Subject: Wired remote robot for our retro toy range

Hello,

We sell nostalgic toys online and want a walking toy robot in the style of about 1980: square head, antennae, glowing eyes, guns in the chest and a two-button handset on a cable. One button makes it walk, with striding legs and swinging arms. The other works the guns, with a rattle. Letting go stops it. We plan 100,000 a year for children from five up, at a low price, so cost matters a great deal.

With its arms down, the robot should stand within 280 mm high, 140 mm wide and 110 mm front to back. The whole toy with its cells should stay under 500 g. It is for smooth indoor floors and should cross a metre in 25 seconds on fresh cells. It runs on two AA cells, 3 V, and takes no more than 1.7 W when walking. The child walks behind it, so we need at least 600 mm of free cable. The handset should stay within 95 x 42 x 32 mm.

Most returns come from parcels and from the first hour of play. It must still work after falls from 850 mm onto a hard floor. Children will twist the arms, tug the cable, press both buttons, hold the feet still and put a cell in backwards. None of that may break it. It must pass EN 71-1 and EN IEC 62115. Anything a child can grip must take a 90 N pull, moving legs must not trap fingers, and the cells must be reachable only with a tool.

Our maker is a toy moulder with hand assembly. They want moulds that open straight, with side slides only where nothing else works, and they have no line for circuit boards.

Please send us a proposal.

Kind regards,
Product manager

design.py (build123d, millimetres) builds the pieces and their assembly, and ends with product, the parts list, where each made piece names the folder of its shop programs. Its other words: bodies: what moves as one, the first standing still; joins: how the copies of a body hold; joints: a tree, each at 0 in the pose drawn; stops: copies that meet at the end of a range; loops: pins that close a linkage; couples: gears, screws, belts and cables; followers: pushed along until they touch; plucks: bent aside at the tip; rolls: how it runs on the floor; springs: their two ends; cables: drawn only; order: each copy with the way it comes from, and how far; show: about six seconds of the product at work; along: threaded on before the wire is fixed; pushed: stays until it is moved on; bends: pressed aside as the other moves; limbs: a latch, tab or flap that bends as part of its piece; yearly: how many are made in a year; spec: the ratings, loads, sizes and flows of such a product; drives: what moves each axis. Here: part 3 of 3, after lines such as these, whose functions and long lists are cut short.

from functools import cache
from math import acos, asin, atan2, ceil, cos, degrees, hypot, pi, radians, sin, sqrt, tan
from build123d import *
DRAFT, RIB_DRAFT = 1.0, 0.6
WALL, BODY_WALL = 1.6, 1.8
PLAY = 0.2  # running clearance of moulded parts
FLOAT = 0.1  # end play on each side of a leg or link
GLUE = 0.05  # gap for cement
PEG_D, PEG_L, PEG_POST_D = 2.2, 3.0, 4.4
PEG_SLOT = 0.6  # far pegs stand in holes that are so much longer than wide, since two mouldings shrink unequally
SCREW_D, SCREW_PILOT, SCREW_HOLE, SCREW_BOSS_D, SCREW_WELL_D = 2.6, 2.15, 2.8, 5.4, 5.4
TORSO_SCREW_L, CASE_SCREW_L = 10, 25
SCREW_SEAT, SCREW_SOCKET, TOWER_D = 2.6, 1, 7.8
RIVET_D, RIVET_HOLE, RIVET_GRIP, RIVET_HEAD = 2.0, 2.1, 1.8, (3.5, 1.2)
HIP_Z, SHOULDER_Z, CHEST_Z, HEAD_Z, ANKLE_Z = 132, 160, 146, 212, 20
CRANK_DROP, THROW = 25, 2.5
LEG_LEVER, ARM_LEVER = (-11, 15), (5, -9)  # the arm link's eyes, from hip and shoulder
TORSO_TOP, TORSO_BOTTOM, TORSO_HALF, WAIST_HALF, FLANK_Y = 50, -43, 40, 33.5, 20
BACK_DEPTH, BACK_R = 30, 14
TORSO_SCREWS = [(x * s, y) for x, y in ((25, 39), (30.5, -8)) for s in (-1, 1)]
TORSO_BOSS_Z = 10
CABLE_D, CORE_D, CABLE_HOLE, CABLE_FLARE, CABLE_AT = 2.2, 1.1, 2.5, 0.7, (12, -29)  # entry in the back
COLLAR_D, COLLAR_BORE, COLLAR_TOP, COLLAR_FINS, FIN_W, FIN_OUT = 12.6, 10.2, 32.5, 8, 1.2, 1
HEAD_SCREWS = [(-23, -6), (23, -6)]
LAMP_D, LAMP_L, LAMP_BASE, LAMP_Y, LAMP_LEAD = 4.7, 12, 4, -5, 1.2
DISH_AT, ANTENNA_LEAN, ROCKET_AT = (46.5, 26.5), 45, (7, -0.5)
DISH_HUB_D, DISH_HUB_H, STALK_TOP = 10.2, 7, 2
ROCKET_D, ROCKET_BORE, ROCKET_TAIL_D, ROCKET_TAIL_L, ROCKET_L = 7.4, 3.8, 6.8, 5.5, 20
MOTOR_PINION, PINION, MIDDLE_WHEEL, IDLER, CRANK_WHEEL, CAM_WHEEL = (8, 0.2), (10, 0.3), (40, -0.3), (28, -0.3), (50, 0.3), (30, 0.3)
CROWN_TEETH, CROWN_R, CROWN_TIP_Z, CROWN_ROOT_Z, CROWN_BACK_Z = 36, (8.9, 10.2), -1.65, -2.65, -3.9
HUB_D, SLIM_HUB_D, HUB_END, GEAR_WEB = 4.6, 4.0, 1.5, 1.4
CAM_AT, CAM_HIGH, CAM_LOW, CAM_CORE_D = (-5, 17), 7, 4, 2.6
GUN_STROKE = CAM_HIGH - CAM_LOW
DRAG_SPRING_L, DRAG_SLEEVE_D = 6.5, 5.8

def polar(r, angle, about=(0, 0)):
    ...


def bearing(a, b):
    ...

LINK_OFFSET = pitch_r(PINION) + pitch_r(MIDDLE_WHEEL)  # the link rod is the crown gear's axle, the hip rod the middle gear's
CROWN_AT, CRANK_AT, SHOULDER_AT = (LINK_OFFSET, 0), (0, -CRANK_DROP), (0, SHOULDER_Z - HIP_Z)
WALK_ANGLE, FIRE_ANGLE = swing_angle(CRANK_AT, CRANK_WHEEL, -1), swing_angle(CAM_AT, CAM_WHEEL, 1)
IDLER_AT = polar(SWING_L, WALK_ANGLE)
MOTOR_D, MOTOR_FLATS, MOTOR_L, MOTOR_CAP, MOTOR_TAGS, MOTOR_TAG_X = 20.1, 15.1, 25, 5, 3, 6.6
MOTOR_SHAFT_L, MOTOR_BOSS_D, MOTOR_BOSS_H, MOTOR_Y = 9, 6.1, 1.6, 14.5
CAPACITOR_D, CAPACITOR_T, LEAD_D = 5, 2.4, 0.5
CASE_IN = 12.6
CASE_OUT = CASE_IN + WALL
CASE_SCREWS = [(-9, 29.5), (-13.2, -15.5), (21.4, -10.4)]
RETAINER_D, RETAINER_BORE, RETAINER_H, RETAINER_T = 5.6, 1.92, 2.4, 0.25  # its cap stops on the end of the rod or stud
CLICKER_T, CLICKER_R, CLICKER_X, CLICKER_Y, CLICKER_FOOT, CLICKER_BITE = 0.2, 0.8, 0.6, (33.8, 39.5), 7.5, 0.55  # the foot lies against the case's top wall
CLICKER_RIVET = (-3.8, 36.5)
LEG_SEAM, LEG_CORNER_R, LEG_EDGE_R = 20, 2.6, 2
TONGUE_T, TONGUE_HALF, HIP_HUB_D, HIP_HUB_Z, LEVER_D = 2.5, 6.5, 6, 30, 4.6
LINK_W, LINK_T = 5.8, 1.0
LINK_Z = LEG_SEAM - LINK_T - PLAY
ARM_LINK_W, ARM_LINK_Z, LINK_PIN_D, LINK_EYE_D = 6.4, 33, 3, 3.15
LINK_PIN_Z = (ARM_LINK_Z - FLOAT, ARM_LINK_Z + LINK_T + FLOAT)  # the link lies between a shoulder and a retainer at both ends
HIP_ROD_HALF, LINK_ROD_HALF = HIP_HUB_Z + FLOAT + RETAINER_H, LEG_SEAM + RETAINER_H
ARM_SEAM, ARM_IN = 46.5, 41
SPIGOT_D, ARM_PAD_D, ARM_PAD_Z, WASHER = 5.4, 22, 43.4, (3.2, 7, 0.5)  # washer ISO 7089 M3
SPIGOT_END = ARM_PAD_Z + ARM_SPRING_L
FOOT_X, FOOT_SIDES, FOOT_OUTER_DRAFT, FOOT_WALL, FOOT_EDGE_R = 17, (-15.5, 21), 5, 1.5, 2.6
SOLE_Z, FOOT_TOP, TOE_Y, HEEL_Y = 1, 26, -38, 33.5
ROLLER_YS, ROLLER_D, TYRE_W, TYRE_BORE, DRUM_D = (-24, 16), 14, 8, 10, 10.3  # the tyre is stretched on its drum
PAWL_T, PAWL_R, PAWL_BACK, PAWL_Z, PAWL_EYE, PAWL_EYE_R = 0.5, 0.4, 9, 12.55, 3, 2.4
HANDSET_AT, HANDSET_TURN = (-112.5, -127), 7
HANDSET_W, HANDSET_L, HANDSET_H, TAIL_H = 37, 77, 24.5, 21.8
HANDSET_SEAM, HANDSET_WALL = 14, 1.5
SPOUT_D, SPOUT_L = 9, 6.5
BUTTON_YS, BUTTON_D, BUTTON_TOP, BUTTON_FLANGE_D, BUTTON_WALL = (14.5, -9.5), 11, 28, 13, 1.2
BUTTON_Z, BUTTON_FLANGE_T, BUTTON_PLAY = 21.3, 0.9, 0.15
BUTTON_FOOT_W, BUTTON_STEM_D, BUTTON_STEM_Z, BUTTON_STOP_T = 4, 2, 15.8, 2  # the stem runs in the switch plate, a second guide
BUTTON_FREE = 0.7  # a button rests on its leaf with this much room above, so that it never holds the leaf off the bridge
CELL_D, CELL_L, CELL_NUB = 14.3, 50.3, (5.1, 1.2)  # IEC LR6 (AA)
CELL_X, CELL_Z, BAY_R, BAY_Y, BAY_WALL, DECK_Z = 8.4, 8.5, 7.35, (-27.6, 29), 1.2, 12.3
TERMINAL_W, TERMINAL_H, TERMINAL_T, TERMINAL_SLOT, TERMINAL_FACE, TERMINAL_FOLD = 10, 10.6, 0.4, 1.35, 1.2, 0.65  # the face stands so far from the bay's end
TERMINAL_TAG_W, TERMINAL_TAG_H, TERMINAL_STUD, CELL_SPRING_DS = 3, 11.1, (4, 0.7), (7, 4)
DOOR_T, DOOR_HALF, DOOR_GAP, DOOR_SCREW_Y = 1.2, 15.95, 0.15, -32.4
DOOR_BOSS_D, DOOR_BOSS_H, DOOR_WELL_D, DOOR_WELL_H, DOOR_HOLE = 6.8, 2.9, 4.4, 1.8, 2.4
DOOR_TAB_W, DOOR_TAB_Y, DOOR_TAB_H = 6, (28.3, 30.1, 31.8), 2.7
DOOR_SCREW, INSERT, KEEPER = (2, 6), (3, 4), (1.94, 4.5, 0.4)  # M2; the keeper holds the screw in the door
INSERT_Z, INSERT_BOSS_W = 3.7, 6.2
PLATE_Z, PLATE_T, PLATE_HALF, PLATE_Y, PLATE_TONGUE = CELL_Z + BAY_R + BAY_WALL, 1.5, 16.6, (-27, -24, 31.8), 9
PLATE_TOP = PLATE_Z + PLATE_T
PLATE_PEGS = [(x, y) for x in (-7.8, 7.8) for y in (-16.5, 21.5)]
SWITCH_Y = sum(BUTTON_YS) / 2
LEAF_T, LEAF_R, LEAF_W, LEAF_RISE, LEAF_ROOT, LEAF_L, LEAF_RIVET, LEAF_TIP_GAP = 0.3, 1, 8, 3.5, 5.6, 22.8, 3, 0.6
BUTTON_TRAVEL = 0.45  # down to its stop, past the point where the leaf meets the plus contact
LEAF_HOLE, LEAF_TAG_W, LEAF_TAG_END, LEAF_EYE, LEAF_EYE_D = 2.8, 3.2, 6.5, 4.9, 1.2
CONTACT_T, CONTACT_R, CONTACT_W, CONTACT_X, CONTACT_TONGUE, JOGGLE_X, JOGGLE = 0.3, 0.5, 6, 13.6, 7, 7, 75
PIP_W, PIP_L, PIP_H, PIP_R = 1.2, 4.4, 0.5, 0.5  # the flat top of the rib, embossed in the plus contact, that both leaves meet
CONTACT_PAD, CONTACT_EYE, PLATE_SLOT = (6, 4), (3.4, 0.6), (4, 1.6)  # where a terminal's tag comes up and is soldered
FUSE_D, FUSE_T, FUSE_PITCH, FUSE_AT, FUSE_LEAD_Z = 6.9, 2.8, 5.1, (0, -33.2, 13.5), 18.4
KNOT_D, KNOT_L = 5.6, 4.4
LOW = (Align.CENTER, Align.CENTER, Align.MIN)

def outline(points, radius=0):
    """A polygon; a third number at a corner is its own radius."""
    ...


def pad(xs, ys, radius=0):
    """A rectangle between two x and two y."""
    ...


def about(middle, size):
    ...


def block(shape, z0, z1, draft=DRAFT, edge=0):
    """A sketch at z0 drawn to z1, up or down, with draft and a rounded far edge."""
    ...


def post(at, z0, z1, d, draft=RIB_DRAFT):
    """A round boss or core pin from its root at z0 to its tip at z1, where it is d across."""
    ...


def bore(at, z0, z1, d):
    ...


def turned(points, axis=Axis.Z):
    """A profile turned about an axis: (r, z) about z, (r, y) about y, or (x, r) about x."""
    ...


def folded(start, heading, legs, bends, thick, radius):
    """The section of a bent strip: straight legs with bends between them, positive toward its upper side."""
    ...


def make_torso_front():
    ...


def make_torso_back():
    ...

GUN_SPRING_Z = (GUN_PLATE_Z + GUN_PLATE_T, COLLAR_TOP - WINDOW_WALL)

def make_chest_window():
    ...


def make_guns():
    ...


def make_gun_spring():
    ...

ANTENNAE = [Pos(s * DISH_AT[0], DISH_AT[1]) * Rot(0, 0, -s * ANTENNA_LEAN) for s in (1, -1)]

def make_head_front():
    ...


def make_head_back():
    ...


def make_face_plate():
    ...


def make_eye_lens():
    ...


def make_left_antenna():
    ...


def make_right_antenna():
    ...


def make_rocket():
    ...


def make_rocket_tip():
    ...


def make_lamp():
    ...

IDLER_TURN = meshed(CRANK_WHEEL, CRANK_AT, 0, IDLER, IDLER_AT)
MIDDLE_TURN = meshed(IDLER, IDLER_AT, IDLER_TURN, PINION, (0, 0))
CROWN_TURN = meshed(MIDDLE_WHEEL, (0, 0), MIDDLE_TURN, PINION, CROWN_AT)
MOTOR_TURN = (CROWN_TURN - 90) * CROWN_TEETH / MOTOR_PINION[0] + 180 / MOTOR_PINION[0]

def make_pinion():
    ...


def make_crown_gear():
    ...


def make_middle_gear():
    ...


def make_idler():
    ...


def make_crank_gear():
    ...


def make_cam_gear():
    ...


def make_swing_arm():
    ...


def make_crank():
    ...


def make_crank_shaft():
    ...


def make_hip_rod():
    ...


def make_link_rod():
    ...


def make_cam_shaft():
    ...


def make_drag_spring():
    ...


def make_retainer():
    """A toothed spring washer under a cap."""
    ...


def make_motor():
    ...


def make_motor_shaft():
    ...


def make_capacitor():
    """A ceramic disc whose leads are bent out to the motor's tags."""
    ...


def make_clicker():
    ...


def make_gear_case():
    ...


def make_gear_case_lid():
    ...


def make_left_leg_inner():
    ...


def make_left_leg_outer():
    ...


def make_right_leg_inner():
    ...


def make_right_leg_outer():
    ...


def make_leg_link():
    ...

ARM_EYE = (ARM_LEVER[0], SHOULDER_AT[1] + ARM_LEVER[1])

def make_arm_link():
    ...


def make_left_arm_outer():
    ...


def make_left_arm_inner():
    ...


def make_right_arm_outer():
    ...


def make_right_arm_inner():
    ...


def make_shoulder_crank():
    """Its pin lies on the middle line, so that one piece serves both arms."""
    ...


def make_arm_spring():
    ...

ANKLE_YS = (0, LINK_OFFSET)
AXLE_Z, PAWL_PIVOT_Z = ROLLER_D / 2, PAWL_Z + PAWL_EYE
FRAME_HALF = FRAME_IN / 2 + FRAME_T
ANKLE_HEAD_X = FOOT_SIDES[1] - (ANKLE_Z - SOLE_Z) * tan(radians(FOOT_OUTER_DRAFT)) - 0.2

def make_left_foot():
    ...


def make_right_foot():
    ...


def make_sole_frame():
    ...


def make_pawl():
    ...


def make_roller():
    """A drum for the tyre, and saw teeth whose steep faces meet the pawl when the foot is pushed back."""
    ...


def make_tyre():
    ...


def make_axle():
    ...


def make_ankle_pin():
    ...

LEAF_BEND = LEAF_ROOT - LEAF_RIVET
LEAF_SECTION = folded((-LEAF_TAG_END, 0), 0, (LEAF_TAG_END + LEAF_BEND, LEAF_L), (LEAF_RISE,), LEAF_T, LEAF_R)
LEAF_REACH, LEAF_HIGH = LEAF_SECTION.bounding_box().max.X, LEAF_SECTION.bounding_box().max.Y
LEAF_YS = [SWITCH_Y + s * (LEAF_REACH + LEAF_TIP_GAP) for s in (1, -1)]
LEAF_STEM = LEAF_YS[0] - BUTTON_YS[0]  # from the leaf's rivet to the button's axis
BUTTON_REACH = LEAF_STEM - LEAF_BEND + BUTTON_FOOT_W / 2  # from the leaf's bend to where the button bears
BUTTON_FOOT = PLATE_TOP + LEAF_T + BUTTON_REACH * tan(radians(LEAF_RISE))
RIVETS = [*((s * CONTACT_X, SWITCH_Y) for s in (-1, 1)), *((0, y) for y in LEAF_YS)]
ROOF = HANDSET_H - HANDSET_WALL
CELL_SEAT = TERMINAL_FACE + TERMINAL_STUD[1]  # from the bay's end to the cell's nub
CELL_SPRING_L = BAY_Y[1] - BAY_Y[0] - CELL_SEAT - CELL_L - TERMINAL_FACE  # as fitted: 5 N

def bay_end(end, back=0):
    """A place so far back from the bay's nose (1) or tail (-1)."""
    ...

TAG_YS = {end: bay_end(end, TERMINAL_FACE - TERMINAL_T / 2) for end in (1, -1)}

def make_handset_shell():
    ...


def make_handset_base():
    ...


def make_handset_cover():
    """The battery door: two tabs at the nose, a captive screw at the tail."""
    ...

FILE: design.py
PLATE_OUTLINE = [(s * x, y, 1) for s in (1, -1) for x, y in ((PLATE_TONGUE / 2, PLATE_Y[0]), (PLATE_TONGUE / 2, PLATE_Y[1]), (PLATE_HALF, PLATE_Y[1]), (PLATE_HALF, PLATE_Y[2] - 1.5), (PLATE_HALF - 1.5, PLATE_Y[2]))[::s]]
PLATE_HOLES = [*((*at, RIVET_HOLE) for at in RIVETS), *((x, y, PEG_D + 2 * GLUE) for x, y in PLATE_PEGS if y > 0), *((0, y, BUTTON_STEM_D + PLAY) for y in BUTTON_YS)]
PLATE_SLOTS = [(s * CELL_X, TAG_YS[1]) for s in (-1, 1)]


def make_switch_plate():
    with BuildPart() as plate:
        with BuildSketch():
            add(outline(PLATE_OUTLINE))
            for x, y, d in PLATE_HOLES:
                with Locations((x, y)):
                    Circle(d / 2, mode=Mode.SUBTRACT)
            with Locations(*[(x, y) for x, y in PLATE_PEGS if y < 0]):
                SlotCenterToCenter(PEG_SLOT, PEG_D + 2 * GLUE, rotation=90, mode=Mode.SUBTRACT)
            with Locations(*PLATE_SLOTS):
                RectangleRounded(*PLATE_SLOT, 0.5, mode=Mode.SUBTRACT)
        extrude(amount=PLATE_T)
    return plate.part


def make_button():
    r, top, flange, foot = BUTTON_D / 2, BUTTON_TOP - BUTTON_Z, BUTTON_FLANGE_D / 2, BUTTON_FOOT - BUTTON_Z
    with BuildPart() as button:
        add(turned([(0, -BUTTON_FLANGE_T), (flange, -BUTTON_FLANGE_T), (flange, 0), (r, 0), (r - top * tan(radians(DRAFT)), top, 1.2), (r - 2.2, top), (0, top - 0.4)]))
        add(post((0, 0), -2, top - BUTTON_WALL - 0.3, BUTTON_D - 2 * BUTTON_WALL - 0.4, DRAFT), mode=Mode.SUBTRACT)
        add(post((0, 0), top - 1, BUTTON_STEM_Z - BUTTON_Z, BUTTON_STEM_D))
        add([Rot(0, 0, turn) * block(pad(about(0, BUTTON_FOOT_W + 0.15), about(0, BUTTON_WALL)), top - 1, foot, RIB_DRAFT) for turn in (0, 90)])  # the cross that bears on the leaf
        chamfer(button.edges().sort_by(Axis.Z)[0], 0.3)
    return button.part


def leaf_plan(tip):
    """A leaf from above, about its rivet: the solder tag stands out behind the root."""
    side = [(-LEAF_TAG_END, LEAF_TAG_W / 2, 1), (-LEAF_RIVET, LEAF_TAG_W / 2, 0.3), (-LEAF_RIVET, LEAF_W / 2, 0.3), (tip, LEAF_W / 2, 0.2)]
    return [(x, -y, r) for x, y, r in side] + side[::-1]


LEAF_HOLES = [(-LEAF_EYE, 0, LEAF_EYE_D), (0, 0, RIVET_HOLE), (LEAF_STEM, 0, LEAF_HOLE)]


def make_switch_leaf():
    with BuildPart() as leaf:
        with BuildSketch(Plane.XZ):
            add(LEAF_SECTION)
        extrude(amount=LEAF_W, both=True)
        add(block(outline(leaf_plan(LEAF_REACH + 1)), -1, LEAF_HIGH + 1, 0), mode=Mode.INTERSECT)
        add([bore((x, y), 0, LEAF_HIGH, d) for x, y, d in LEAF_HOLES], mode=Mode.SUBTRACT)
    return leaf.part


def contact_plan(way):
    """A fixed contact from above, about its rivet: a tongue toward +x, and an arm to the eye for its terminal's tag."""
    half, tongue, reach = CONTACT_W / 2, CONTACT_TONGUE / 2, CONTACT_X + LEAF_W / 2 + 0.5
    x, y = CONTACT_X - CELL_X, TAG_YS[1] - SWITCH_Y
    end, (near, far) = x + CONTACT_PAD[0] / 2, about(y, CONTACT_PAD[1])
    corners = [(-half, -tongue, 1), (reach, -tongue, 0.5), (reach, tongue, 0.5), (half, tongue, 1), (half, near, 1), (end, near, 1), (end, far, 1), (-half, far, 1)]
    (x0, x1), (y0, y1) = about(x, CONTACT_EYE[0]), about(y, CONTACT_EYE[1])
    eye = [(x0, y0, 0.2), (x1, y0, 0.2), (x1, y1, 0.2), (x0, y1, 0.2)]
    return [[(u, way * v, r) for u, v, r in points] for points in (corners, eye)]


def contact_blank(way):
    corners, eye = contact_plan(way)
    with BuildSketch() as blank:
        add(outline(corners))
        add(outline(eye), mode=Mode.SUBTRACT)
        Circle(RIVET_HOLE / 2, mode=Mode.SUBTRACT)
    return blank.sketch


def make_plus_contact():
    root = pad(about(CONTACT_X, PIP_W + 2 * PIP_H), about(0, PIP_L + 2 * PIP_H), PIP_R + PIP_H)
    with BuildPart() as contact:
        extrude(contact_blank(-1), amount=CONTACT_T, dir=(0, 0, 1))
        add(block(root, CONTACT_T, CONTACT_T + PIP_H, 45))
        add(block(root, 0, PIP_H, 45), mode=Mode.SUBTRACT)
    return contact.part


JOGGLE_L = (LEAF_HIGH - (2 * CONTACT_R + CONTACT_T) * (1 - cos(radians(JOGGLE)))) / sin(radians(JOGGLE))
BRIDGE_L = CONTACT_X + LEAF_W / 2 + 0.5 - JOGGLE_X - (2 * CONTACT_R + CONTACT_T) * sin(radians(JOGGLE)) - JOGGLE_L * cos(radians(JOGGLE))


def make_minus_contact():
    with BuildPart() as contact:
        with BuildSketch():
            add(contact_blank(1))
            add(pad((JOGGLE_X - 0.2, 2 * CONTACT_X), about(0, CONTACT_TONGUE)), mode=Mode.SUBTRACT)
        extrude(amount=CONTACT_T)
        with BuildSketch(Plane.XZ):  # the bridge over both leaves
            add(folded((JOGGLE_X - 0.2, 0), 0, (0.2, JOGGLE_L, BRIDGE_L), (JOGGLE, -JOGGLE), CONTACT_T, CONTACT_R))
        extrude(amount=CONTACT_TONGUE / 2, both=True)
    return contact.part


# ---------------------------------------------------------------- Bought parts
def make_cell():
    r, (nub, nub_h) = CELL_D / 2, CELL_NUB
    top = CELL_L - nub_h
    return turned([(0, 0), (r - 0.4, 0), (r, 0.5), (r, top - 0.5), (r - 0.4, top), (nub / 2, top), (nub / 2, CELL_L), (0, CELL_L)])


def pan_screw(d, length, head, high, pointed=True):
    tip, taper = (0.1 * d, 0.8 * d) if pointed else (0.38 * d, 0.12 * d)
    with BuildPart() as screw:
        add(turned([(0, -length), (tip, -length), (d / 2, taper - length), (d / 2, 0), (head / 2, 0), (head / 2, 0.58 * high), (head / 3, high), (0, high)]))
        add([block(pad(about(0, a), about(0, b)), high, high / 2, 10) for a, b in ((0.55 * head, 0.7), (0.7, 0.55 * head))], mode=Mode.SUBTRACT)
    return screw.part


def make_torso_screw():
    return pan_screw(SCREW_D, TORSO_SCREW_L, 4.9, 2.16)


def make_case_screw():
    return pan_screw(SCREW_D, CASE_SCREW_L, 4.9, 2.16)


def make_handset_screw():
    return pan_screw(*DOOR_SCREW, 4, 1.6, pointed=False)


def ring(hole, outside, thick):
    with BuildPart() as part:
        Cylinder(outside / 2, thick, align=LOW)
        Hole(hole / 2)
    return part.part


def make_washer():
    return ring(*WASHER)


def make_screw_keeper():
    return ring(*KEEPER)


def make_insert():
    with BuildPart() as insert:
        Cylinder(INSERT[0] / 2, INSERT[1], align=(Align.CENTER, Align.CENTER, Align.MAX))
        Hole(DOOR_SCREW[0] / 2)
    return insert.part


def terminal(face):
    """A plate that faces +z, with its tag toward +y and both edges folded back to wedge in the slot."""
    with BuildPart() as plate:
        with BuildSketch():
            Rectangle(TERMINAL_W, TERMINAL_H)
            Rectangle(TERMINAL_TAG_W, TERMINAL_TAG_H, align=(Align.CENTER, Align.MIN))
        extrude(amount=-TERMINAL_T)
        with BuildSketch(Plane.XY.offset(-TERMINAL_T)), GridLocations(TERMINAL_W - TERMINAL_T, 1, 2, 1):
            Rectangle(TERMINAL_T, TERMINAL_H)
        extrude(amount=-TERMINAL_FOLD)
        add(face)
    return plate.part


def make_cell_contact():
    return terminal(post((0, 0), 0, TERMINAL_STUD[1], TERMINAL_STUD[0], 30))


def make_cell_spring():
    base, tip = (d / 2 for d in CELL_SPRING_DS)
    return terminal(turned([(base - 0.6, 0), (base, 0), (tip, CELL_SPRING_L), (tip - 0.6, CELL_SPRING_L)]))


def make_fuse():
    """A disc whose two leads are bent out to the tags at the bay's tail."""
    y, z = TAG_YS[-1] - (TERMINAL_T + LEAD_D) / 2 - FUSE_AT[1], FUSE_LEAD_Z - FUSE_AT[2]
    with BuildPart() as fuse:
        Cylinder(FUSE_D / 2, FUSE_T, rotation=(90, 0, 0))
        fillet(fuse.edges().filter_by(GeomType.CIRCLE), 1)
        for s in (-1, 1):
            x = s * FUSE_PITCH / 2
            with BuildLine() as lead:
                FilletPolyline((x, 0, 0), (x, 0, z), (s * (CELL_X - 2), y, z), (s * (CELL_X + TERMINAL_TAG_W / 2), y, z), radius=0.8)
            with BuildSketch(), Locations((x, 0)):
                Circle(LEAD_D / 2)
            sweep(path=lead.line)
    return fuse.part


def make_rivet():
    r, (head, high) = RIVET_D / 2, RIVET_HEAD
    with BuildPart() as rivet:
        with BuildSketch(Plane.XZ):
            with BuildLine():
                Polyline((head / 2, 0), (r, 0), (r, -RIVET_GRIP), (head / 2, -RIVET_GRIP))
                TangentArc((0, high), (head / 2, 0), tangent=(1, 0))
                TangentArc((0, -RIVET_GRIP - high), (head / 2, -RIVET_GRIP), tangent=(1, 0))
                Line((0, high), (0, -RIVET_GRIP - high))
            make_face()
        revolve(axis=Axis.Z)
    return rivet.part


def make_knot():
    with BuildPart() as knot:
        Cylinder(KNOT_D / 2, KNOT_L, align=LOW)
        fillet(knot.edges().filter_by(GeomType.CIRCLE), 1.4)
        Cylinder(CABLE_D / 2, KNOT_L, align=LOW, mode=Mode.SUBTRACT)
    return knot.part


# ---------------------------------------------------------------- Places
FRONT, SIDE = Plane.XZ.location, Plane.YZ.location
TORSO, CHEST, HEAD = (Pos(0, 0, z) * FRONT for z in (HIP_Z, CHEST_Z, HEAD_Z))
WORKS, SHOULDER = Pos(0, 0, HIP_Z) * SIDE, Pos(0, 0, SHOULDER_Z) * SIDE
MOTOR = Pos(0, LINK_OFFSET, HIP_Z + MOTOR_Y) * Rot(0, 180, 0)
HANDSET = Pos(HANDSET_AT) * Rot(0, 0, HANDSET_TURN)
SIDES = {"left": 1, "right": -1}
OUTWARD = {1: Location(), -1: Rot(0, 180, 0)}
ROCKETS = [HEAD * place * Pos(s * ROCKET_AT[0], ROCKET_AT[1], DISH_HUB_H) for place, s in zip(ANTENNAE, (1, -1))]
ROLLERS = [(s, y) for s in (1, -1) for y in ROLLER_YS]
AXLES = [(s, y + back, z) for s, y in ROLLERS for back, z in ((0, AXLE_Z), (PAWL_BACK, PAWL_PIVOT_Z))]
ARM_LINK = WORKS * Pos(LEG_LEVER) * Rot(0, 0, bearing(LEG_LEVER, ARM_EYE))
ARM_TURN = bearing((0, 0), ARM_LEVER) + 90
RETAINERS = [
    *((at, s * z, s) for s in (1, -1) for at, z in (((0, 0), HIP_ROD_HALF - RETAINER_H), (CROWN_AT, LINK_ROD_HALF - RETAINER_H))),
    *((at, s * z, s * out) for at, z, out in ((ARM_EYE, LINK_PIN_Z[0], -1), (LEG_LEVER, LINK_PIN_Z[1], 1)) for s in (1, -1)),
]
TERMINALS = {(s, end): HANDSET * Pos(s * CELL_X, bay_end(end, TERMINAL_FACE), CELL_Z) * Rot(0, 0, 90 - 90 * end) * FRONT for s in (1, -1) for end in (1, -1)}

if __name__ == "__main__":
    rocket, tip, crank, retainer, rivet = make_rocket(), make_rocket_tip(), make_crank(), make_retainer(), make_rivet()
    leg_link, arm_link, shoulder_crank, screw, case_screw = make_leg_link(), make_arm_link(), make_shoulder_crank(), make_torso_screw(), make_case_screw()
    sole_frame, roller, pawl, axle, ankle_pin, knot = make_sole_frame(), make_roller(), make_pawl(), make_axle(), make_ankle_pin(), make_knot()
    button, leaf, cell_contact, cell_spring, cell = make_button(), make_switch_leaf(), make_cell_contact(), make_cell_spring(), make_cell()
    arm_spring, washer, tyre = make_arm_spring(), make_washer(), make_tyre()
    assembly = Compound(children=[
        TORSO * make_torso_front(),  # Torso front-1
        TORSO * make_torso_back(),  # Torso back-1
        *[TORSO * Pos(*at, TORSO_BOSS_Z - SCREW_SEAT) * Rot(180, 0, 0) * screw for at in TORSO_SCREWS],  # Screw
        CHEST * make_chest_window(),  # Chest window-1
        CHEST * make_guns(),  # Guns-1
        CHEST * Pos(0, 0, GUN_SPRING_Z[0]) * make_gun_spring(),  # Gun spring-1
        HEAD * make_head_front(),  # Head front-1
        HEAD * make_head_back(),  # Head back-1
        *[HEAD * Pos(*at, -SCREW_SEAT) * Rot(180, 0, 0) * screw for at in HEAD_SCREWS],  # Screw
        HEAD * make_face_plate(),  # Face plate-1
        HEAD * make_eye_lens(),  # Eye lens-1
        Pos(0, 0, HEAD_Z + LAMP_Y - LAMP_BASE / 2) * make_lamp(),  # Lamp-1
        HEAD * ANTENNAE[0] * make_left_antenna(),  # Left antenna-1
        HEAD * ANTENNAE[1] * make_right_antenna(),  # Right antenna-1
        *[place * rocket for place in ROCKETS],  # Rocket
        *[place * Pos(0, 0, ROCKET_L) * tip for place in ROCKETS],  # Rocket tip
        WORKS * make_gear_case(),  # Gear case-1
        WORKS * make_gear_case_lid(),  # Gear case lid-1
        *[WORKS * Pos(*at, CASE_OUT) * case_screw for at in CASE_SCREWS],  # Case screw
        MOTOR * make_motor(),  # Motor-1
        MOTOR * make_motor_shaft(),  # Motor shaft-1
        MOTOR * Pos(0, 0, MOTOR_SHAFT_L) * Rot(180, 0, 0) * Rot(0, 0, MOTOR_TURN) * make_pinion(),  # Pinion-1
        Pos(0, LINK_OFFSET, HIP_Z + MOTOR_Y + MOTOR_L + MOTOR_TAGS + 0.7) * make_capacitor(),  # Capacitor-1
        WORKS * make_hip_rod(),  # Hip rod-1
        WORKS * Pos(CROWN_AT) * make_link_rod(),  # Link rod-1
        WORKS * Pos(CAM_AT) * make_cam_shaft(),  # Cam shaft-1
        WORKS * Pos(CROWN_AT) * Rot(0, 0, CROWN_TURN) * make_crown_gear(),  # Crown gear-1
        WORKS * Rot(0, 0, MIDDLE_TURN) * make_middle_gear(),  # Middle gear-1
        WORKS * Pos(0, 0, HUB_END) * make_drag_spring(),  # Drag spring-1

        WORKS * Rot(0, 0, WALK_ANGLE) * make_swing_arm(),  # Swing arm-1
        WORKS * Pos(IDLER_AT) * Rot(0, 0, IDLER_TURN) * make_idler(),  # Idler-1
        WORKS * Pos(CAM_AT) * make_cam_gear(),  # Cam gear-1
        WORKS * Pos(0, 0, -CASE_IN) * make_clicker(),  # Clicker-1
        WORKS * Pos(CRANK_AT) * make_crank_gear(),  # Crank gear-1
        WORKS * Pos(CRANK_AT) * make_crank_shaft(),  # Crank shaft-1
        *[WORKS * Pos(CRANK_AT) * Rot(turn, 0, 0) * crank for turn in (0, 180)],  # Crank
        *[WORKS * Pos(*at, z) * OUTWARD[s] * retainer for at, z, s in RETAINERS],  # Retainer
        WORKS * make_left_leg_outer(),  # Left leg outer-1
        WORKS * make_left_leg_inner(),  # Left leg inner-1
        WORKS * make_right_leg_outer(),  # Right leg outer-1
        WORKS * make_right_leg_inner(),  # Right leg inner-1
        *[WORKS * Pos(*CROWN_AT, s * LINK_Z) * OUTWARD[s] * leg_link for s in (1, -1)],  # Leg link
        Pos(FOOT_X, 0, 0) * make_left_foot(),  # Left foot-1
        Pos(-FOOT_X, 0, 0) * make_right_foot(),  # Right foot-1
        *[Pos(s * FOOT_X, 0, SOLE_Z) * Rot(0, 0, 90) * sole_frame for s in (1, -1)],  # Sole frame
        *[Pos(s * FOOT_X, y, AXLE_Z) * SIDE * roller for s, y in ROLLERS],  # Roller
        *[Pos(s * FOOT_X, y, AXLE_Z) * SIDE * tyre for s, y in ROLLERS],  # Tyre
        *[Pos(s * FOOT_X, y + PAWL_BACK, PAWL_Z) * Rot(0, 0, 90) * pawl for s, y in ROLLERS],  # Pawl
        *[Pos(s * (FOOT_X - FRAME_HALF), y, z) * SIDE * OUTWARD[-s] * axle for s, y, z in AXLES],  # Axle
        *[Pos(s * (FOOT_X + ANKLE_HEAD_X), y, ANKLE_Z) * SIDE * OUTWARD[s] * ankle_pin for s in (1, -1) for y in ANKLE_YS],  # Ankle pin
        SHOULDER * make_left_arm_outer(),  # Left arm outer-1
        SHOULDER * make_left_arm_inner(),  # Left arm inner-1
        SHOULDER * make_right_arm_outer(),  # Right arm outer-1
        SHOULDER * make_right_arm_inner(),  # Right arm inner-1
        *[SHOULDER * OUTWARD[s] * Rot(0, 0, s * ARM_TURN) * shoulder_crank for s in (1, -1)],  # Shoulder crank
        *[SHOULDER * OUTWARD[s] * Pos(0, 0, ARM_PAD_Z) * arm_spring for s in (1, -1)],  # Arm spring
        *[SHOULDER * OUTWARD[s] * Pos(0, 0, SPIGOT_END) * washer for s in (1, -1)],  # Washer
        *[SHOULDER * OUTWARD[s] * Pos(0, 0, SPIGOT_END + WASHER[2]) * screw for s in (1, -1)],  # Screw
        *[ARM_LINK * Pos(0, 0, s * ARM_LINK_Z) * Rot(90 - 90 * s, 0, 0) * arm_link for s in (1, -1)],  # Arm link
        HANDSET * make_handset_shell(),  # Handset shell-1
        HANDSET * make_handset_base(),  # Handset base-1
        HANDSET * make_handset_cover(),  # Handset cover-1
        HANDSET * Pos(0, 0, PLATE_Z) * make_switch_plate(),  # Switch plate-1
        HANDSET * Pos(0, BUTTON_YS[0], BUTTON_Z) * button,  # Walk button-1
        HANDSET * Pos(0, BUTTON_YS[1], BUTTON_Z) * button,  # Fire button-1
        *[HANDSET * Pos(0, y, PLATE_TOP) * Rot(0, 0, turn) * leaf for y, turn in zip(LEAF_YS, (-90, 90))],  # Switch leaf
        HANDSET * Pos(-CONTACT_X, SWITCH_Y, PLATE_TOP) * make_minus_contact(),  # Minus contact-1
        HANDSET * Pos(CONTACT_X, SWITCH_Y, PLATE_TOP) * Rot(0, 0, 180) * make_plus_contact(),  # Plus contact-1
        *[TERMINALS[s, s] * cell_contact for s in (1, -1)],  # Cell contact
        *[TERMINALS[s, -s] * cell_spring for s in (1, -1)],  # Cell spring
        *[HANDSET * Pos(*at, PLATE_Z + RIVET_GRIP) * rivet for at in RIVETS],  # Rivet
        WORKS * Pos(*CLICKER_RIVET, CLICKER_T - CASE_IN) * rivet,  # Rivet-5
        HANDSET * Pos(FUSE_AT) * make_fuse(),  # Fuse-1
        *[HANDSET * Pos(s * CELL_X, bay_end(s, CELL_SEAT + CELL_L), CELL_Z) * Rot(-90 * s, 0, 0) * cell for s in (1, -1)],  # Cell
        HANDSET * Pos(0, DOOR_SCREW_Y, DOOR_WELL_H) * Rot(180, 0, 0) * make_handset_screw(),  # Handset screw-1
        HANDSET * Pos(0, DOOR_SCREW_Y, DOOR_BOSS_H + FLOAT) * make_screw_keeper(),  # Screw keeper-1
        HANDSET * Pos(0, DOOR_SCREW_Y, INSERT_Z) * Rot(180, 0, 0) * make_insert(),  # Insert-1
        TORSO * Pos(*CABLE_AT, BODY_WALL - BACK_DEPTH) * knot,  # Knot-1
        HANDSET * Pos(0, HANDSET_L / 2 - HANDSET_WALL - 0.1, HANDSET_SEAM) * Rot(90, 0, 0) * knot,  # Knot-2
    ])


# ---------------------------------------------------------------- The product
GREY, BROWN, ORANGE, YELLOW, BLUE, WHITE = "#9b9482 plastic", "#6b3319 plastic", "#ee8500 plastic", "#f3d23a plastic", "#0a66c0 plastic", "#f1efe6 plastic"
RED, CREAM = "#cf2a22 plastic", "#efe6a8 plastic"
X, Y, Z = [1, 0, 0], [0, 1, 0], [0, 0, 1]
HIP_SWING = ceil(degrees(asin(THROW / CRANK_DROP)))
DOOR_SWING = 12  # the door is hooked in at this angle
ARM_RANGE = [-135.8, 179.2]  # a hand sets the arm, until it meets the rocket or the dish
PAWL_RANGE = [-2, 49]  # from the foot of a tooth to the rib
SWING = round(WALK_ANGLE - FIRE_ANGLE, 1)
LEAF_TRAVEL = round(degrees(BUTTON_TRAVEL / BUTTON_REACH), 1)


def at(place, *point):
    return list((place * Pos(*point)).position)


def way(place, *direction):
    return [b - a for a, b in zip(at(place, 0, 0, 0), at(place, *direction))]


def made(material, finish, *names, **more):
    return {name: {"folder": name.lower().replace(" ", "_"), "material": material, "finish": finish, **more} for name in names}


def copies(name, *numbers):
    return [f"{name}-{n}" for n in numbers]


def hinge(name, on, point, axis=X, **more):
    return {"name": name, "type": "hinge", "on": on, "moves": name, "at": point, "axis": axis, **more}


def gears(follows, drive, teeth, between, sign=-1):
    return {"follows": follows, "drive": drive, "ratio": sign * teeth[1] / teeth[0], "between": [f"{name}-1" for name in between]}


def headings(points):
    return [(Vector(b) - Vector(a)).normalized() for a, b in zip([points[0], *points], [*points[1:], points[-1]])]


def cable(finish, points):
    return {"d": CORE_D, "finish": finish, "through": [["frame", list(p), list(v)] for p, v in zip(points, headings(points))]}


def core(side):
    """One of the two cores of the twin cable, which lie side by side: across x in the torso, and level outside."""
    inside = [Vector(p) + Vector(X) * side * CORE_D / 2 for p in UP_THE_BACK]
    return inside + [Vector(p) + v.cross(Vector(Z)).normalized() * side * CORE_D / 2 for p, v in zip(CABLE_WAY, headings(CABLE_WAY))]


def put(names, direction=None, travel=30, **more):
    return {"put": [names] if isinstance(names, str) else names, **({"from": direction, "travel": travel} if direction else {}), **more}


def minus(direction):
    return [-v for v in direction]


def limb_groups(name, s):
    """A foot, a leg and a shoulder crank, each built aside. The shell of a foot stands on its frame."""
    k, out, side = int(s < 0), [s, 0, 0], name.capitalize()
    rollers, sole = [], [put(f"Sole frame-{k + 1}")]
    for n in (2 * k + 1, 2 * k + 2):
        rollers.append({"group": f"roller {n}", "steps": [put(f"Roller-{n}"), put(f"Tyre-{n}", X)]})
        sole += [put(f"@roller {n}", Z), put(f"Axle-{2 * n - 1}", minus(out)), put(f"Pawl-{n}", Z), put(f"Axle-{2 * n}", minus(out))]
    foot = [*sole, put(f"{side} foot-1", Z)]
    leg = [put(f"{side} leg inner-1"), put(f"Leg link-{k + 1}", out), put(f"{side} leg outer-1", out)]
    shoulder = [put(f"Shoulder crank-{k + 1}"), put(f"Arm link-{k + 1}", minus(out)), put(f"Retainer-{k + 5}", minus(out))]
    return rollers + [{"group": f"{name} {part}", "steps": steps} for part, steps in (("foot", foot), ("leg", leg), ("shoulder", shoulder))]


def side_steps(name, s):
    """One side of the works. Leg and link hang on their rods before the foot is pinned on."""
    k, out = int(s < 0), [s, 0, 0]
    hung = (f"Crank-{k + 1}", f"@{name} leg", copies("Retainer", 2 * k + 1, 2 * k + 2), f"@{name} shoulder", f"Retainer-{k + 7}")
    return [*[put(names, out, 45) for names in hung], put(f"@{name} foot", minus(Z)), put(copies("Ankle pin", 2 * k + 1, 2 * k + 2), out, 40)]


def arm_steps(name, s):
    """An arm is built on its crank, from outside the closed torso."""
    k, side = int(s < 0), name.capitalize()
    return [put(part, [s, 0, 0]) for part in (f"{side} arm inner-1", f"Arm spring-{k + 1}", f"Washer-{k + 1}", f"Screw-{k + 7}", f"{side} arm outer-1")]


bodies = {"frame": [], "motor": ["Motor shaft-1", "Pinion-1"], "crown": ["Crown gear-1"], "middle": ["Middle gear-1"], "swing": ["Swing arm-1"], "idler": ["Idler-1"],
          "crank": ["Crank gear-1", "Crank shaft-1", "Crank-1", "Crank-2"], "cam": ["Cam gear-1"], "guns": ["Guns-1"], "walk": ["Walk button-1"], "fire": ["Fire button-1"]}
joints = [
    hinge("crank", "frame", at(WORKS, *CRANK_AT, 0)),
    hinge("swing", "frame", at(WORKS, 0, 0, 0), range=[-SWING, 0], holds_by=["Swing arm-1", "Middle gear-1"]),  # the drag spring presses them together
    hinge("idler", "swing", at(WORKS, *IDLER_AT, 0)),
    hinge("middle", "frame", at(WORKS, 0, 0, 0)),
    hinge("crown", "frame", at(WORKS, *CROWN_AT, 0)),
    hinge("motor", "frame", at(MOTOR, 0, 0, 0), Z),
    hinge("cam", "frame", at(WORKS, *CAM_AT, 0), minus(X)),
    {"name": "guns", "type": "slide", "on": "frame", "moves": "guns", "at": at(CHEST, 0, 0, COLLAR_TOP), "axis": minus(Y), "range": [0, GUN_STROKE]},
    *[{"name": name, "type": "slide", "on": "frame", "moves": name, "at": at(HANDSET, 0, y, ROOF), "axis": minus(Z), "range": [-BUTTON_FREE, BUTTON_TRAVEL]} for name, y in zip(("walk", "fire"), BUTTON_YS)],
]
joins = [
    ["Pinion-1", "Motor shaft-1", "press"],  # on the shaft's knurl
    ["Capacitor-1", "Motor-1", "solder"], ["Fuse-1", "Cell spring-1", "solder"], ["Fuse-1", "Cell contact-2", "solder"],
    ["Plus contact-1", "Cell contact-1", "solder"], ["Minus contact-1", "Cell spring-2", "solder"],
    ["Screw keeper-1", "Handset screw-1", "press"],  # it bites the thread
    *[[name, "Crank shaft-1", "press"] for name in ("Crank gear-1", "Crank-1", "Crank-2")],
    *[[f"Retainer-{n + 1}", ("Hip rod-1", "Link rod-1")[n % 2], "press"] for n in range(4)],  # their sprung teeth bite the rod
    ["Chest window-1", "Torso front-1", "glue"], ["Handset base-1", "Handset shell-1", "glue"],
    *[[name, "Head front-1", "glue"] for name in ("Face plate-1", "Eye lens-1", "Lamp-1", "Left antenna-1", "Right antenna-1")],
    *[[f"Rocket-{n}", other, "glue"] for n, side in ((1, "Left"), (2, "Right")) for other in (f"{side} antenna-1", f"Rocket tip-{n}")],
]
springs = [
    {"copy": "Gun spring-1", "from": ["guns", at(CHEST, 0, 0, GUN_SPRING_Z[0])], "to": ["frame", at(CHEST, 0, 0, GUN_SPRING_Z[1])]},
    {"copy": "Drag spring-1", "from": ["middle", at(WORKS, 0, 0, HUB_END)], "to": ["frame", at(WORKS, 0, 0, HUB_END + DRAG_SPRING_L)]},
]
loops, followers, wheels = [], [{"joint": "guns", "between": ["Guns-1", "Cam gear-1"], "toward": -1}], []
for name, s in SIDES.items():
    k, side = int(s < 0), name.capitalize()
    hip, ankle, link, shoulder, strip, arm = (f"{name} {joint}" for joint in ("hip", "ankle", "link", "shoulder", "arm link", "arm"))
    bodies |= {
        hip: [f"{side} leg outer-1", f"{side} leg inner-1", f"Retainer-{k + 7}"], link: [f"Leg link-{k + 1}"], strip: [f"Arm link-{k + 1}"],
        ankle: [f"{side} foot-1", f"Sole frame-{k + 1}", *copies("Axle", *range(4 * k + 1, 4 * k + 5)), *copies("Ankle pin", 2 * k + 1, 2 * k + 2)],
        shoulder: [f"Shoulder crank-{k + 1}", f"Retainer-{k + 5}", f"Washer-{k + 1}", f"Screw-{k + 7}"], arm: [f"{side} arm outer-1", f"{side} arm inner-1"],
    }
    joints += [
        hinge(hip, "frame", at(WORKS, 0, 0, s * (LEG_SEAM + HIP_HUB_Z) / 2), range=[-HIP_SWING, HIP_SWING]),
        hinge(ankle, hip, [s * FOOT_X, 0, ANKLE_Z], range=[-HIP_SWING, HIP_SWING]),
        hinge(link, "frame", at(WORKS, *CROWN_AT, s * LINK_Z), range=[-HIP_SWING, HIP_SWING]),
        hinge(shoulder, "frame", at(SHOULDER, 0, 0, s * TORSO_HALF), range=[-11, 11]),
        hinge(strip, hip, at(WORKS, *LEG_LEVER, s * (ARM_LINK_Z + LINK_T / 2)), range=[-7, 7]),
        hinge(arm, shoulder, at(SHOULDER, 0, 0, s * ARM_IN), range=ARM_RANGE, holds_by=[f"{side} arm inner-1", f"Shoulder crank-{k + 1}"]),
    ]
    springs.append({"copy": f"Arm spring-{k + 1}", "from": [arm, at(SHOULDER, 0, 0, s * ARM_PAD_Z)], "to": [shoulder, at(SHOULDER, 0, 0, s * SPIGOT_END)]})
    loops += [
        {"between": [hip, "crank"], "type": "slot", "at": at(WORKS, 0, s * THROW - CRANK_DROP, s * (LEG_SEAM + TONGUE_T / 2)), "axis": X, "along": Z},
        {"between": [link, ankle], "at": [s * LINK_Z, LINK_OFFSET, ANKLE_Z], "axis": X},
        {"between": [strip, shoulder], "at": at(WORKS, *ARM_EYE, s * (ARM_LINK_Z + LINK_T / 2)), "axis": X},
    ]
    joins += [[f"{side} {limb} outer-1", f"{side} {limb} inner-1", "glue"] for limb in ("leg", "arm")]
    joins += [[pin, f"{side} foot-1", "press"] for pin in copies("Ankle pin", 2 * k + 1, 2 * k + 2)]  # knurled
    joins += [[pin, f"Sole frame-{k + 1}", "press"] for pin in copies("Axle", *range(4 * k + 1, 4 * k + 5))]  # knurled
    joins += [[f"Retainer-{k + 5}", f"Shoulder crank-{k + 1}", "press"], [f"Retainer-{k + 7}", f"{side} leg outer-1", "press"]]
    for n, (end, y) in enumerate(zip(("toe", "heel"), ROLLER_YS), 2 * k + 1):
        wheel, catch = f"{name} {end} roller", f"{name} {end} pawl"
        bodies |= {wheel: [f"Roller-{n}", f"Tyre-{n}"], catch: [f"Pawl-{n}"]}
        joins.append([f"Tyre-{n}", f"Roller-{n}", "press"])
        joints += [hinge(wheel, ankle, [s * FOOT_X, y, AXLE_Z]), hinge(catch, ankle, [s * FOOT_X, y + PAWL_BACK, PAWL_PIVOT_Z], minus(X), range=PAWL_RANGE)]
        followers.append({"joint": catch, "between": [f"Pawl-{n}", f"Roller-{n}"], "toward": -1})
        wheels.append([wheel, f"Tyre-{n}"])

TAG_Z = HIP_Z + MOTOR_Y + MOTOR_L + MOTOR_TAGS - 1
LAMP_Z = HEAD_Z + LAMP_Y - LAMP_BASE / 2 - 3
CABLE_X, CABLE_Z, KNOT_Y = CABLE_AT[0], HIP_Z + CABLE_AT[1], BACK_DEPTH - BODY_WALL - KNOT_L
HANDSET_KNOT_Y = HANDSET_L / 2 - HANDSET_WALL - 0.1 - KNOT_L
CABLE_LOOPS = [(16, 48, 92), (28, 62, 50), (39, 60, 13), (57, 28, 4), (64, -5, 1.5), (57, -29, 1.5), (47, -31, 2), (45, -25, 12), (40, -46, 31), (18, -51, 45), (-3, -52, 54), (-24, -52, 48), (-42, -52, 31), (-44, -62, 16),
               (-24, -83, 6), (1, -91, 1.5), (26, -78, 1.5), (41, -62, 3), (50, -36, 9), (52, -22, 7), (56, -34, 4.5), (42, -53, 7), (6, -64, 1.5), (-8, -75, 1.5), (-51, -85, 1.5), (-73, -78, 1.5), (-88, -57, 6), (-100, -50, 13), (-114, -61, 14)]
UP_THE_BACK = [(17, 21.5, 169), (17.6, 23.5, 145), (17.6, 24, 119), (16.5, 20.5, 109), (CABLE_X + 1, KNOT_Y - 3.5, CABLE_Z + 1)]
CABLE_WAY = [*((CABLE_X, y, CABLE_Z) for y in (KNOT_Y, BACK_DEPTH - 1, BACK_DEPTH + 5)), *CABLE_LOOPS, *(at(HANDSET, 0, y, HANDSET_SEAM) for y in (HANDSET_L / 2 + SPOUT_L + 4, HANDSET_L / 2 + SPOUT_L - 1, HANDSET_L / 2, HANDSET_KNOT_Y))]
WALK_TAG, FIRE_TAG = ((0, y + s * (LEAF_EYE + LEAF_EYE_D / 2), PLATE_TOP + LEAF_T) for y, s in zip(LEAF_YS, (1, -1)))
TO_WALK_LEAF = [at(HANDSET, *p) for p in ((2.2, 31.2, 14), (6.5, 32, 14.6), (8, 33.2, 17.4), (4.8, WALK_TAG[1], 19.6), WALK_TAG)]
TO_FIRE_LEAF = [at(HANDSET, *p) for p in ((-0.7, 28, 14.2), (-2.2, 23, 15.6), *((-2.6, y, 16) for y in (*BUTTON_YS, -18)), (-1.2, -24.5, 14.8), (0, -27.4, 15.6), FIRE_TAG)]
LAMP_SLACK = [(12, 7, 174.6), (17, -1, 174.6), (13, -9, 175), (5.5, -7, 175.2), (1.6, -1.6, 176.4), (LAMP_LEAD, 0, 181)]

product = {
    "name": "Space Commander Robot, wired remote walking toy",
    "yearly": 100000,
    "pieces": {
        **made("ABS", BROWN, "Torso front", "Torso back"),
        **made("ABS", GREY, "Head front", "Head back", *(f"{side} {limb} {half}" for side in ("Left", "Right") for limb in ("leg", "arm") for half in ("outer", "inner"))),
        **made("ABS", ORANGE, "Left foot", "Right foot"),
        **made("ABS", YELLOW, "Face plate", "Left antenna", "Right antenna"),
        **made("ABS", WHITE, "Rocket", "Gear case", "Gear case lid"),
        **made("ABS", RED, "Rocket tip"),
        **made("ABS", "#d9560e plastic", "Guns"),
        **made("ABS", BLUE, "Handset shell", "Handset base", "Handset cover"),
        **made("PBT-GF30", "black plastic", "Switch plate"),  # it bears the soldering, and hardly creeps under the rivets
        **made("ABS", "#f5a817 plastic", "Walk button", folder="button"),
        **made("ABS", RED, "Fire button", folder="button"),
        **made("SAN", "#c9801a plastic", "Chest window"),
        **made("SAN", "#a80f1c plastic", "Eye lens"),
        **made("acetal (POM)", WHITE, "Crown gear", "Idler", "Crank", "Shoulder crank"),
        **made("PA6", WHITE, "Middle gear", "Crank gear", "Cam gear", "Swing arm"),
        **made("PA6", "black plastic", "Roller"),
        **made("rubber NR", "black rubber", "Tyre"),
        **made("brass C260", "silver", "Plus contact", "Minus contact"),
        **made("phosphor bronze", "silver", "Switch leaf", flexible=True),
        **made("stainless spring steel 301", "stainless steel", "Clicker", flexible=True),
        **made("stainless steel 304", "stainless steel", "Gun spring", "Drag spring", "Arm spring"),
        **made("steel DC01", "zinc steel", "Sole frame", "Pawl", "Leg link", "Arm link"),
        **made("cold-heading steel C10C", "zinc steel", "Axle"),
        **made("bolt steel 23MnB4", "zinc steel", "Ankle pin", "Hip rod", "Link rod"),
        **made("steel C45", "zinc steel", "Cam shaft", "Crank shaft"),  # drawn wire
        "Pinion": {"bought": "spur pinion, module 0.5, 8 teeth, press bore for a 2 mm shaft", "material": "brass", "finish": "brass", "grams": 0.4},
        "Motor": {"bought": "small brushed DC motor 130, 3 V, 8300 rpm, knurled shaft", "material": "steel", "finish": "zinc steel", "grams": 16.6},
        "Motor shaft": {"bought": "small brushed DC motor 130, 3 V, 8300 rpm, knurled shaft", "material": "steel", "finish": "steel", "grams": 0.27},
        "Capacitor": {"bought": "ceramic disc capacitor 100 nF 50 V, tinned leads", "finish": "#c8772a plastic", "grams": 0.2},
        "Lamp": {"bought": "miniature lamp T1-1/2, 3 V 0.2 W, wire ended", "material": "glass", "finish": "clear", "grams": 0.4},
        "Retainer": {"bought": "capped push-on retainer for a 2 mm shaft", "material": "spring steel", "finish": "zinc steel", "grams": 0.12},
        "Knot": {"bought": "knot in the twin cable 2 x 0.14 mm2", "material": "PVC", "finish": CREAM, "grams": 0.2},  # tied in the cable, no piece of its own
        "Cell": {"bought": "CELL AA", "grams": 23},
        "Cell contact": {"bought": "AA battery contact, plus, slot-in plate with solder tag, nickel plated", "material": "steel", "finish": "nickel", "grams": 0.4},
        "Cell spring": {"bought": "AA battery contact, minus, slot-in plate with solder tag and conical spring 6.5 free, 1.5 N/mm, nickel plated", "material": "spring steel", "finish": "nickel", "grams": 0.6},
        "Washer": {"bought": "ISO7089 M3"},
        "Fuse": {"bought": "resettable fuse (PTC) 0.5 A hold, 1 A trip, 16 V, radial tinned leads", "finish": "#e0b020 plastic", "grams": 0.3},
        "Screw": {"bought": f"TAPPING {SCREW_D}x{TORSO_SCREW_L}"},
        "Case screw": {"bought": f"TAPPING {SCREW_D}x{CASE_SCREW_L}"},
        "Handset screw": {"bought": f"ISO7045 M{DOOR_SCREW[0]}x{DOOR_SCREW[1]}"},
        "Screw keeper": {"bought": "retaining washer for an M2 captive screw, polyamide", "material": "PA6", "finish": WHITE, "grams": 0.01},
        "Insert": {"bought": f"INSERT M{DOOR_SCREW[0]}x{INSERT[1]}"},
        "Rivet": {"bought": f"RIVET {RIVET_D:g}x{RIVET_GRIP}", "material": "brass", "finish": "brass"},
    },
    "bodies": bodies,
    "joins": joins,
    "joints": joints,
    "loops": loops,
    "couples": [
        gears("crown", "middle", (PINION[0], MIDDLE_WHEEL[0]), ("Crown gear", "Middle gear")),
        gears("motor", "crown", (MOTOR_PINION[0], CROWN_TEETH), ("Pinion", "Crown gear"), 1),
    ],
    "followers": [
        *[{"joint": joint, "between": [f"{gear}-1", f"{driver}-1"], "pushed": True} for joint, gear, driver in (("idler", "Idler", "Middle gear"), ("crank", "Crank gear", "Idler"), ("cam", "Cam gear", "Idler"))],
        *followers,
        *[{"joint": f"{name} leaf", "between": [f"{name} leaf", f"{name.capitalize()} button-1"], "toward": -1} for name in ("walk", "fire")],
    ],
    "limbs": [{"name": f"{name} leaf", "of": f"Switch leaf-{n + 1}", "box": [[LEAF_BEND, -LEAF_W, -1], [LEAF_REACH + 1, LEAF_W, LEAF_HIGH + 1]], "at": at(HANDSET, 0, LEAF_YS[n] - s * LEAF_BEND, PLATE_TOP),
               "axis": way(HANDSET, s, 0, 0), "range": [0, LEAF_TRAVEL]} for n, (name, s) in enumerate((("walk", 1), ("fire", -1)))],
    "stops": [{"joint": "swing", "at": end, "between": ["Swing arm-1", "Gear case-1"]} for end in (0, -SWING)]
    + [{"joint": name, "at": BUTTON_TRAVEL, "between": [f"{name.capitalize()} button-1", "Handset base-1"]} for name in ("walk", "fire")],
    "plucks": [["Clicker-1", "Cam gear-1"]],
    "bends": [[leaf, "Plus contact-1"] for leaf in copies("Switch leaf", 1, 2)],  # in the buttons' overtravel
    "springs": springs,
    "rolls": {"along": minus(Y), "wheels": wheels},
    # Through cells, fuse and cable the motor (FA-130 winding 14150) gives 0.7 mN m rated and 1.7 stalled; 18:1 at 70% to the middle gear, 90:1 to the crank.
    "drives": [{"joint": "middle", "by": ["Motor-1", "Motor shaft-1"], "rated": 0.0088, "peak": 0.021, "speed": 2550}],
    # One rail: 3 V from two AA cells in the handset; 0.25 A at work, 0.4 A at the motor's rated torque and 0.8 A stalled.
    # The fuse is the link between the two cells, so all current passes it. It holds 0.5 A and trips from 1 A, on a shorted cable or switch;
    # a stalled motor is limited by its own winding. The cells' other two tags are soldered to the fixed contacts.
    # Each core of the twin cable joins the tag of one switch leaf to one motor tag; the walk core is ribbed. A leaf rests on the minus
    # bridge, and its button moves it to the plus contact: the walk button runs the motor one way, the fire button the other; let go, it stops.
    # Capacitor and lamp lie across the motor's tags. Every lead is soldered; the lamp's are long enough for the head to lie beside the torso meanwhile.
    "cables": [
        cable(CREAM, [(MOTOR_TAG_X + 0.2, LINK_OFFSET + 0.5, TAG_Z + 0.5), (13, 15.5, TAG_Z + 1.5), *core(-1), *TO_WALK_LEAF]),
        cable(CREAM, [(-MOTOR_TAG_X, LINK_OFFSET + 1, TAG_Z + 0.5), (-2, 18, TAG_Z + 1.8), (13, 19, TAG_Z + 2), *core(1), *TO_FIRE_LEAF]),
        *[cable(finish, [(s * x, y, z) for x, y, z in ((MOTOR_TAG_X, LINK_OFFSET - 1, TAG_Z + 0.5), *LAMP_SLACK, (LAMP_LEAD, 0, LAMP_Z))]) for s, finish in ((1, RED), (-1, "black plastic"))],
    ],
    "order": [
        {"group": "motor", "steps": [put(["Motor-1", "Motor shaft-1"]), put("Pinion-1", minus(Z)), put("Capacitor-1", Z)]},
        {"group": "crank shaft", "steps": [put("Crank shaft-1"), put("Crank gear-1", minus(X))]},
        *limb_groups("left", 1), *limb_groups("right", -1),
        {"group": "works", "steps": [
            put("Gear case-1"), put("Clicker-1", X), put("Rivet-5", X), put(["Hip rod-1", "Link rod-1", "Cam shaft-1"], X, 60),
            *[put(name, X, 60) for name in ("Swing arm-1", "Idler-1", "@crank shaft", "Cam gear-1", "Middle gear-1", "Crown gear-1", "@motor", "Drag spring-1", "Gear case lid-1", copies("Case screw", 1, 2, 3))],
            *side_steps("left", 1), *side_steps("right", -1),
        ]},
        {"group": "head", "steps": [
            put("Head front-1"), put("Face plate-1", minus(Y)), put("Eye lens-1", Y), put("Lamp-1", Y), put(["Left antenna-1", "Right antenna-1"], Y), put("Head back-1", Y), put(copies("Screw", 5, 6), Y, 45),
            put(copies("Rocket", 1, 2), minus(Y)), put(copies("Rocket tip", 1, 2), minus(Y)),
        ]},
        {"group": "switch", "steps": [put("Switch plate-1"), *[put(names, Z) for names in ("Plus contact-1", copies("Switch leaf", 1, 2), "Minus contact-1", copies("Rivet", 1, 2, 3, 4))]]},
        {"group": "handset", "steps": [
            put("Handset base-1"), put("Insert-1", minus(Z)), put(copies("Cell contact", 1, 2) + copies("Cell spring", 1, 2), minus(Z)),
            *[put(names, Z) for names in ("@switch", "Fuse-1", "Knot-2", ["Walk button-1", "Fire button-1"], "Handset shell-1")],
            put(copies("Cell", 1, 2), minus(Z)), put("Screw keeper-1", minus(Z)),
            put("Handset cover-1", turn={"at": at(HANDSET, 0, DOOR_TAB_Y[1], 0), "axis": way(HANDSET, 1, 0, 0), "angle": DOOR_SWING}, path=[way(HANDSET, 0, *polar(-1.6, DOOR_SWING)), [0, 0, -20]]),
            put("Handset screw-1", minus(Z)),
        ]},
        # The cable is threaded through the back and knotted, and all leads are soldered to the motor before the head goes in
        put("Torso front-1"), *[put(name, Y, 80) for name in ("Chest window-1", "Gun spring-1", "Guns-1", "@works")],
        put("Knot-1", Y, in_place="tied"), put("@head", Y, 80), put("Torso back-1", Y, 50), put(copies("Screw", 1, 2, 3, 4), Y, 45),
        *arm_steps("left", 1), *arm_steps("right", -1), put("@handset", Z, 40),
    ],
    "show": [
        {"move": {"walk": BUTTON_TRAVEL}, "light": True, "seconds": 0.3},
        {"move": {"middle": 3600, "roll": 90}, "seconds": 3, "steady": True},
        {"move": {"walk": 0}, "light": False, "seconds": 0.3},
        {"move": {"fire": BUTTON_TRAVEL, "swing": -SWING}, "light": True, "seconds": 0.4},
        {"move": {"middle": 1440}, "seconds": 1.8, "steady": True},
        {"move": {"fire": 0}, "light": False, "seconds": 0.3},
    ],
    "spec": {"grams": 400, "volts": 3, "watts": 1.7},  # estimated: the robot 300 g, the handset with cable and cells 100 g
}
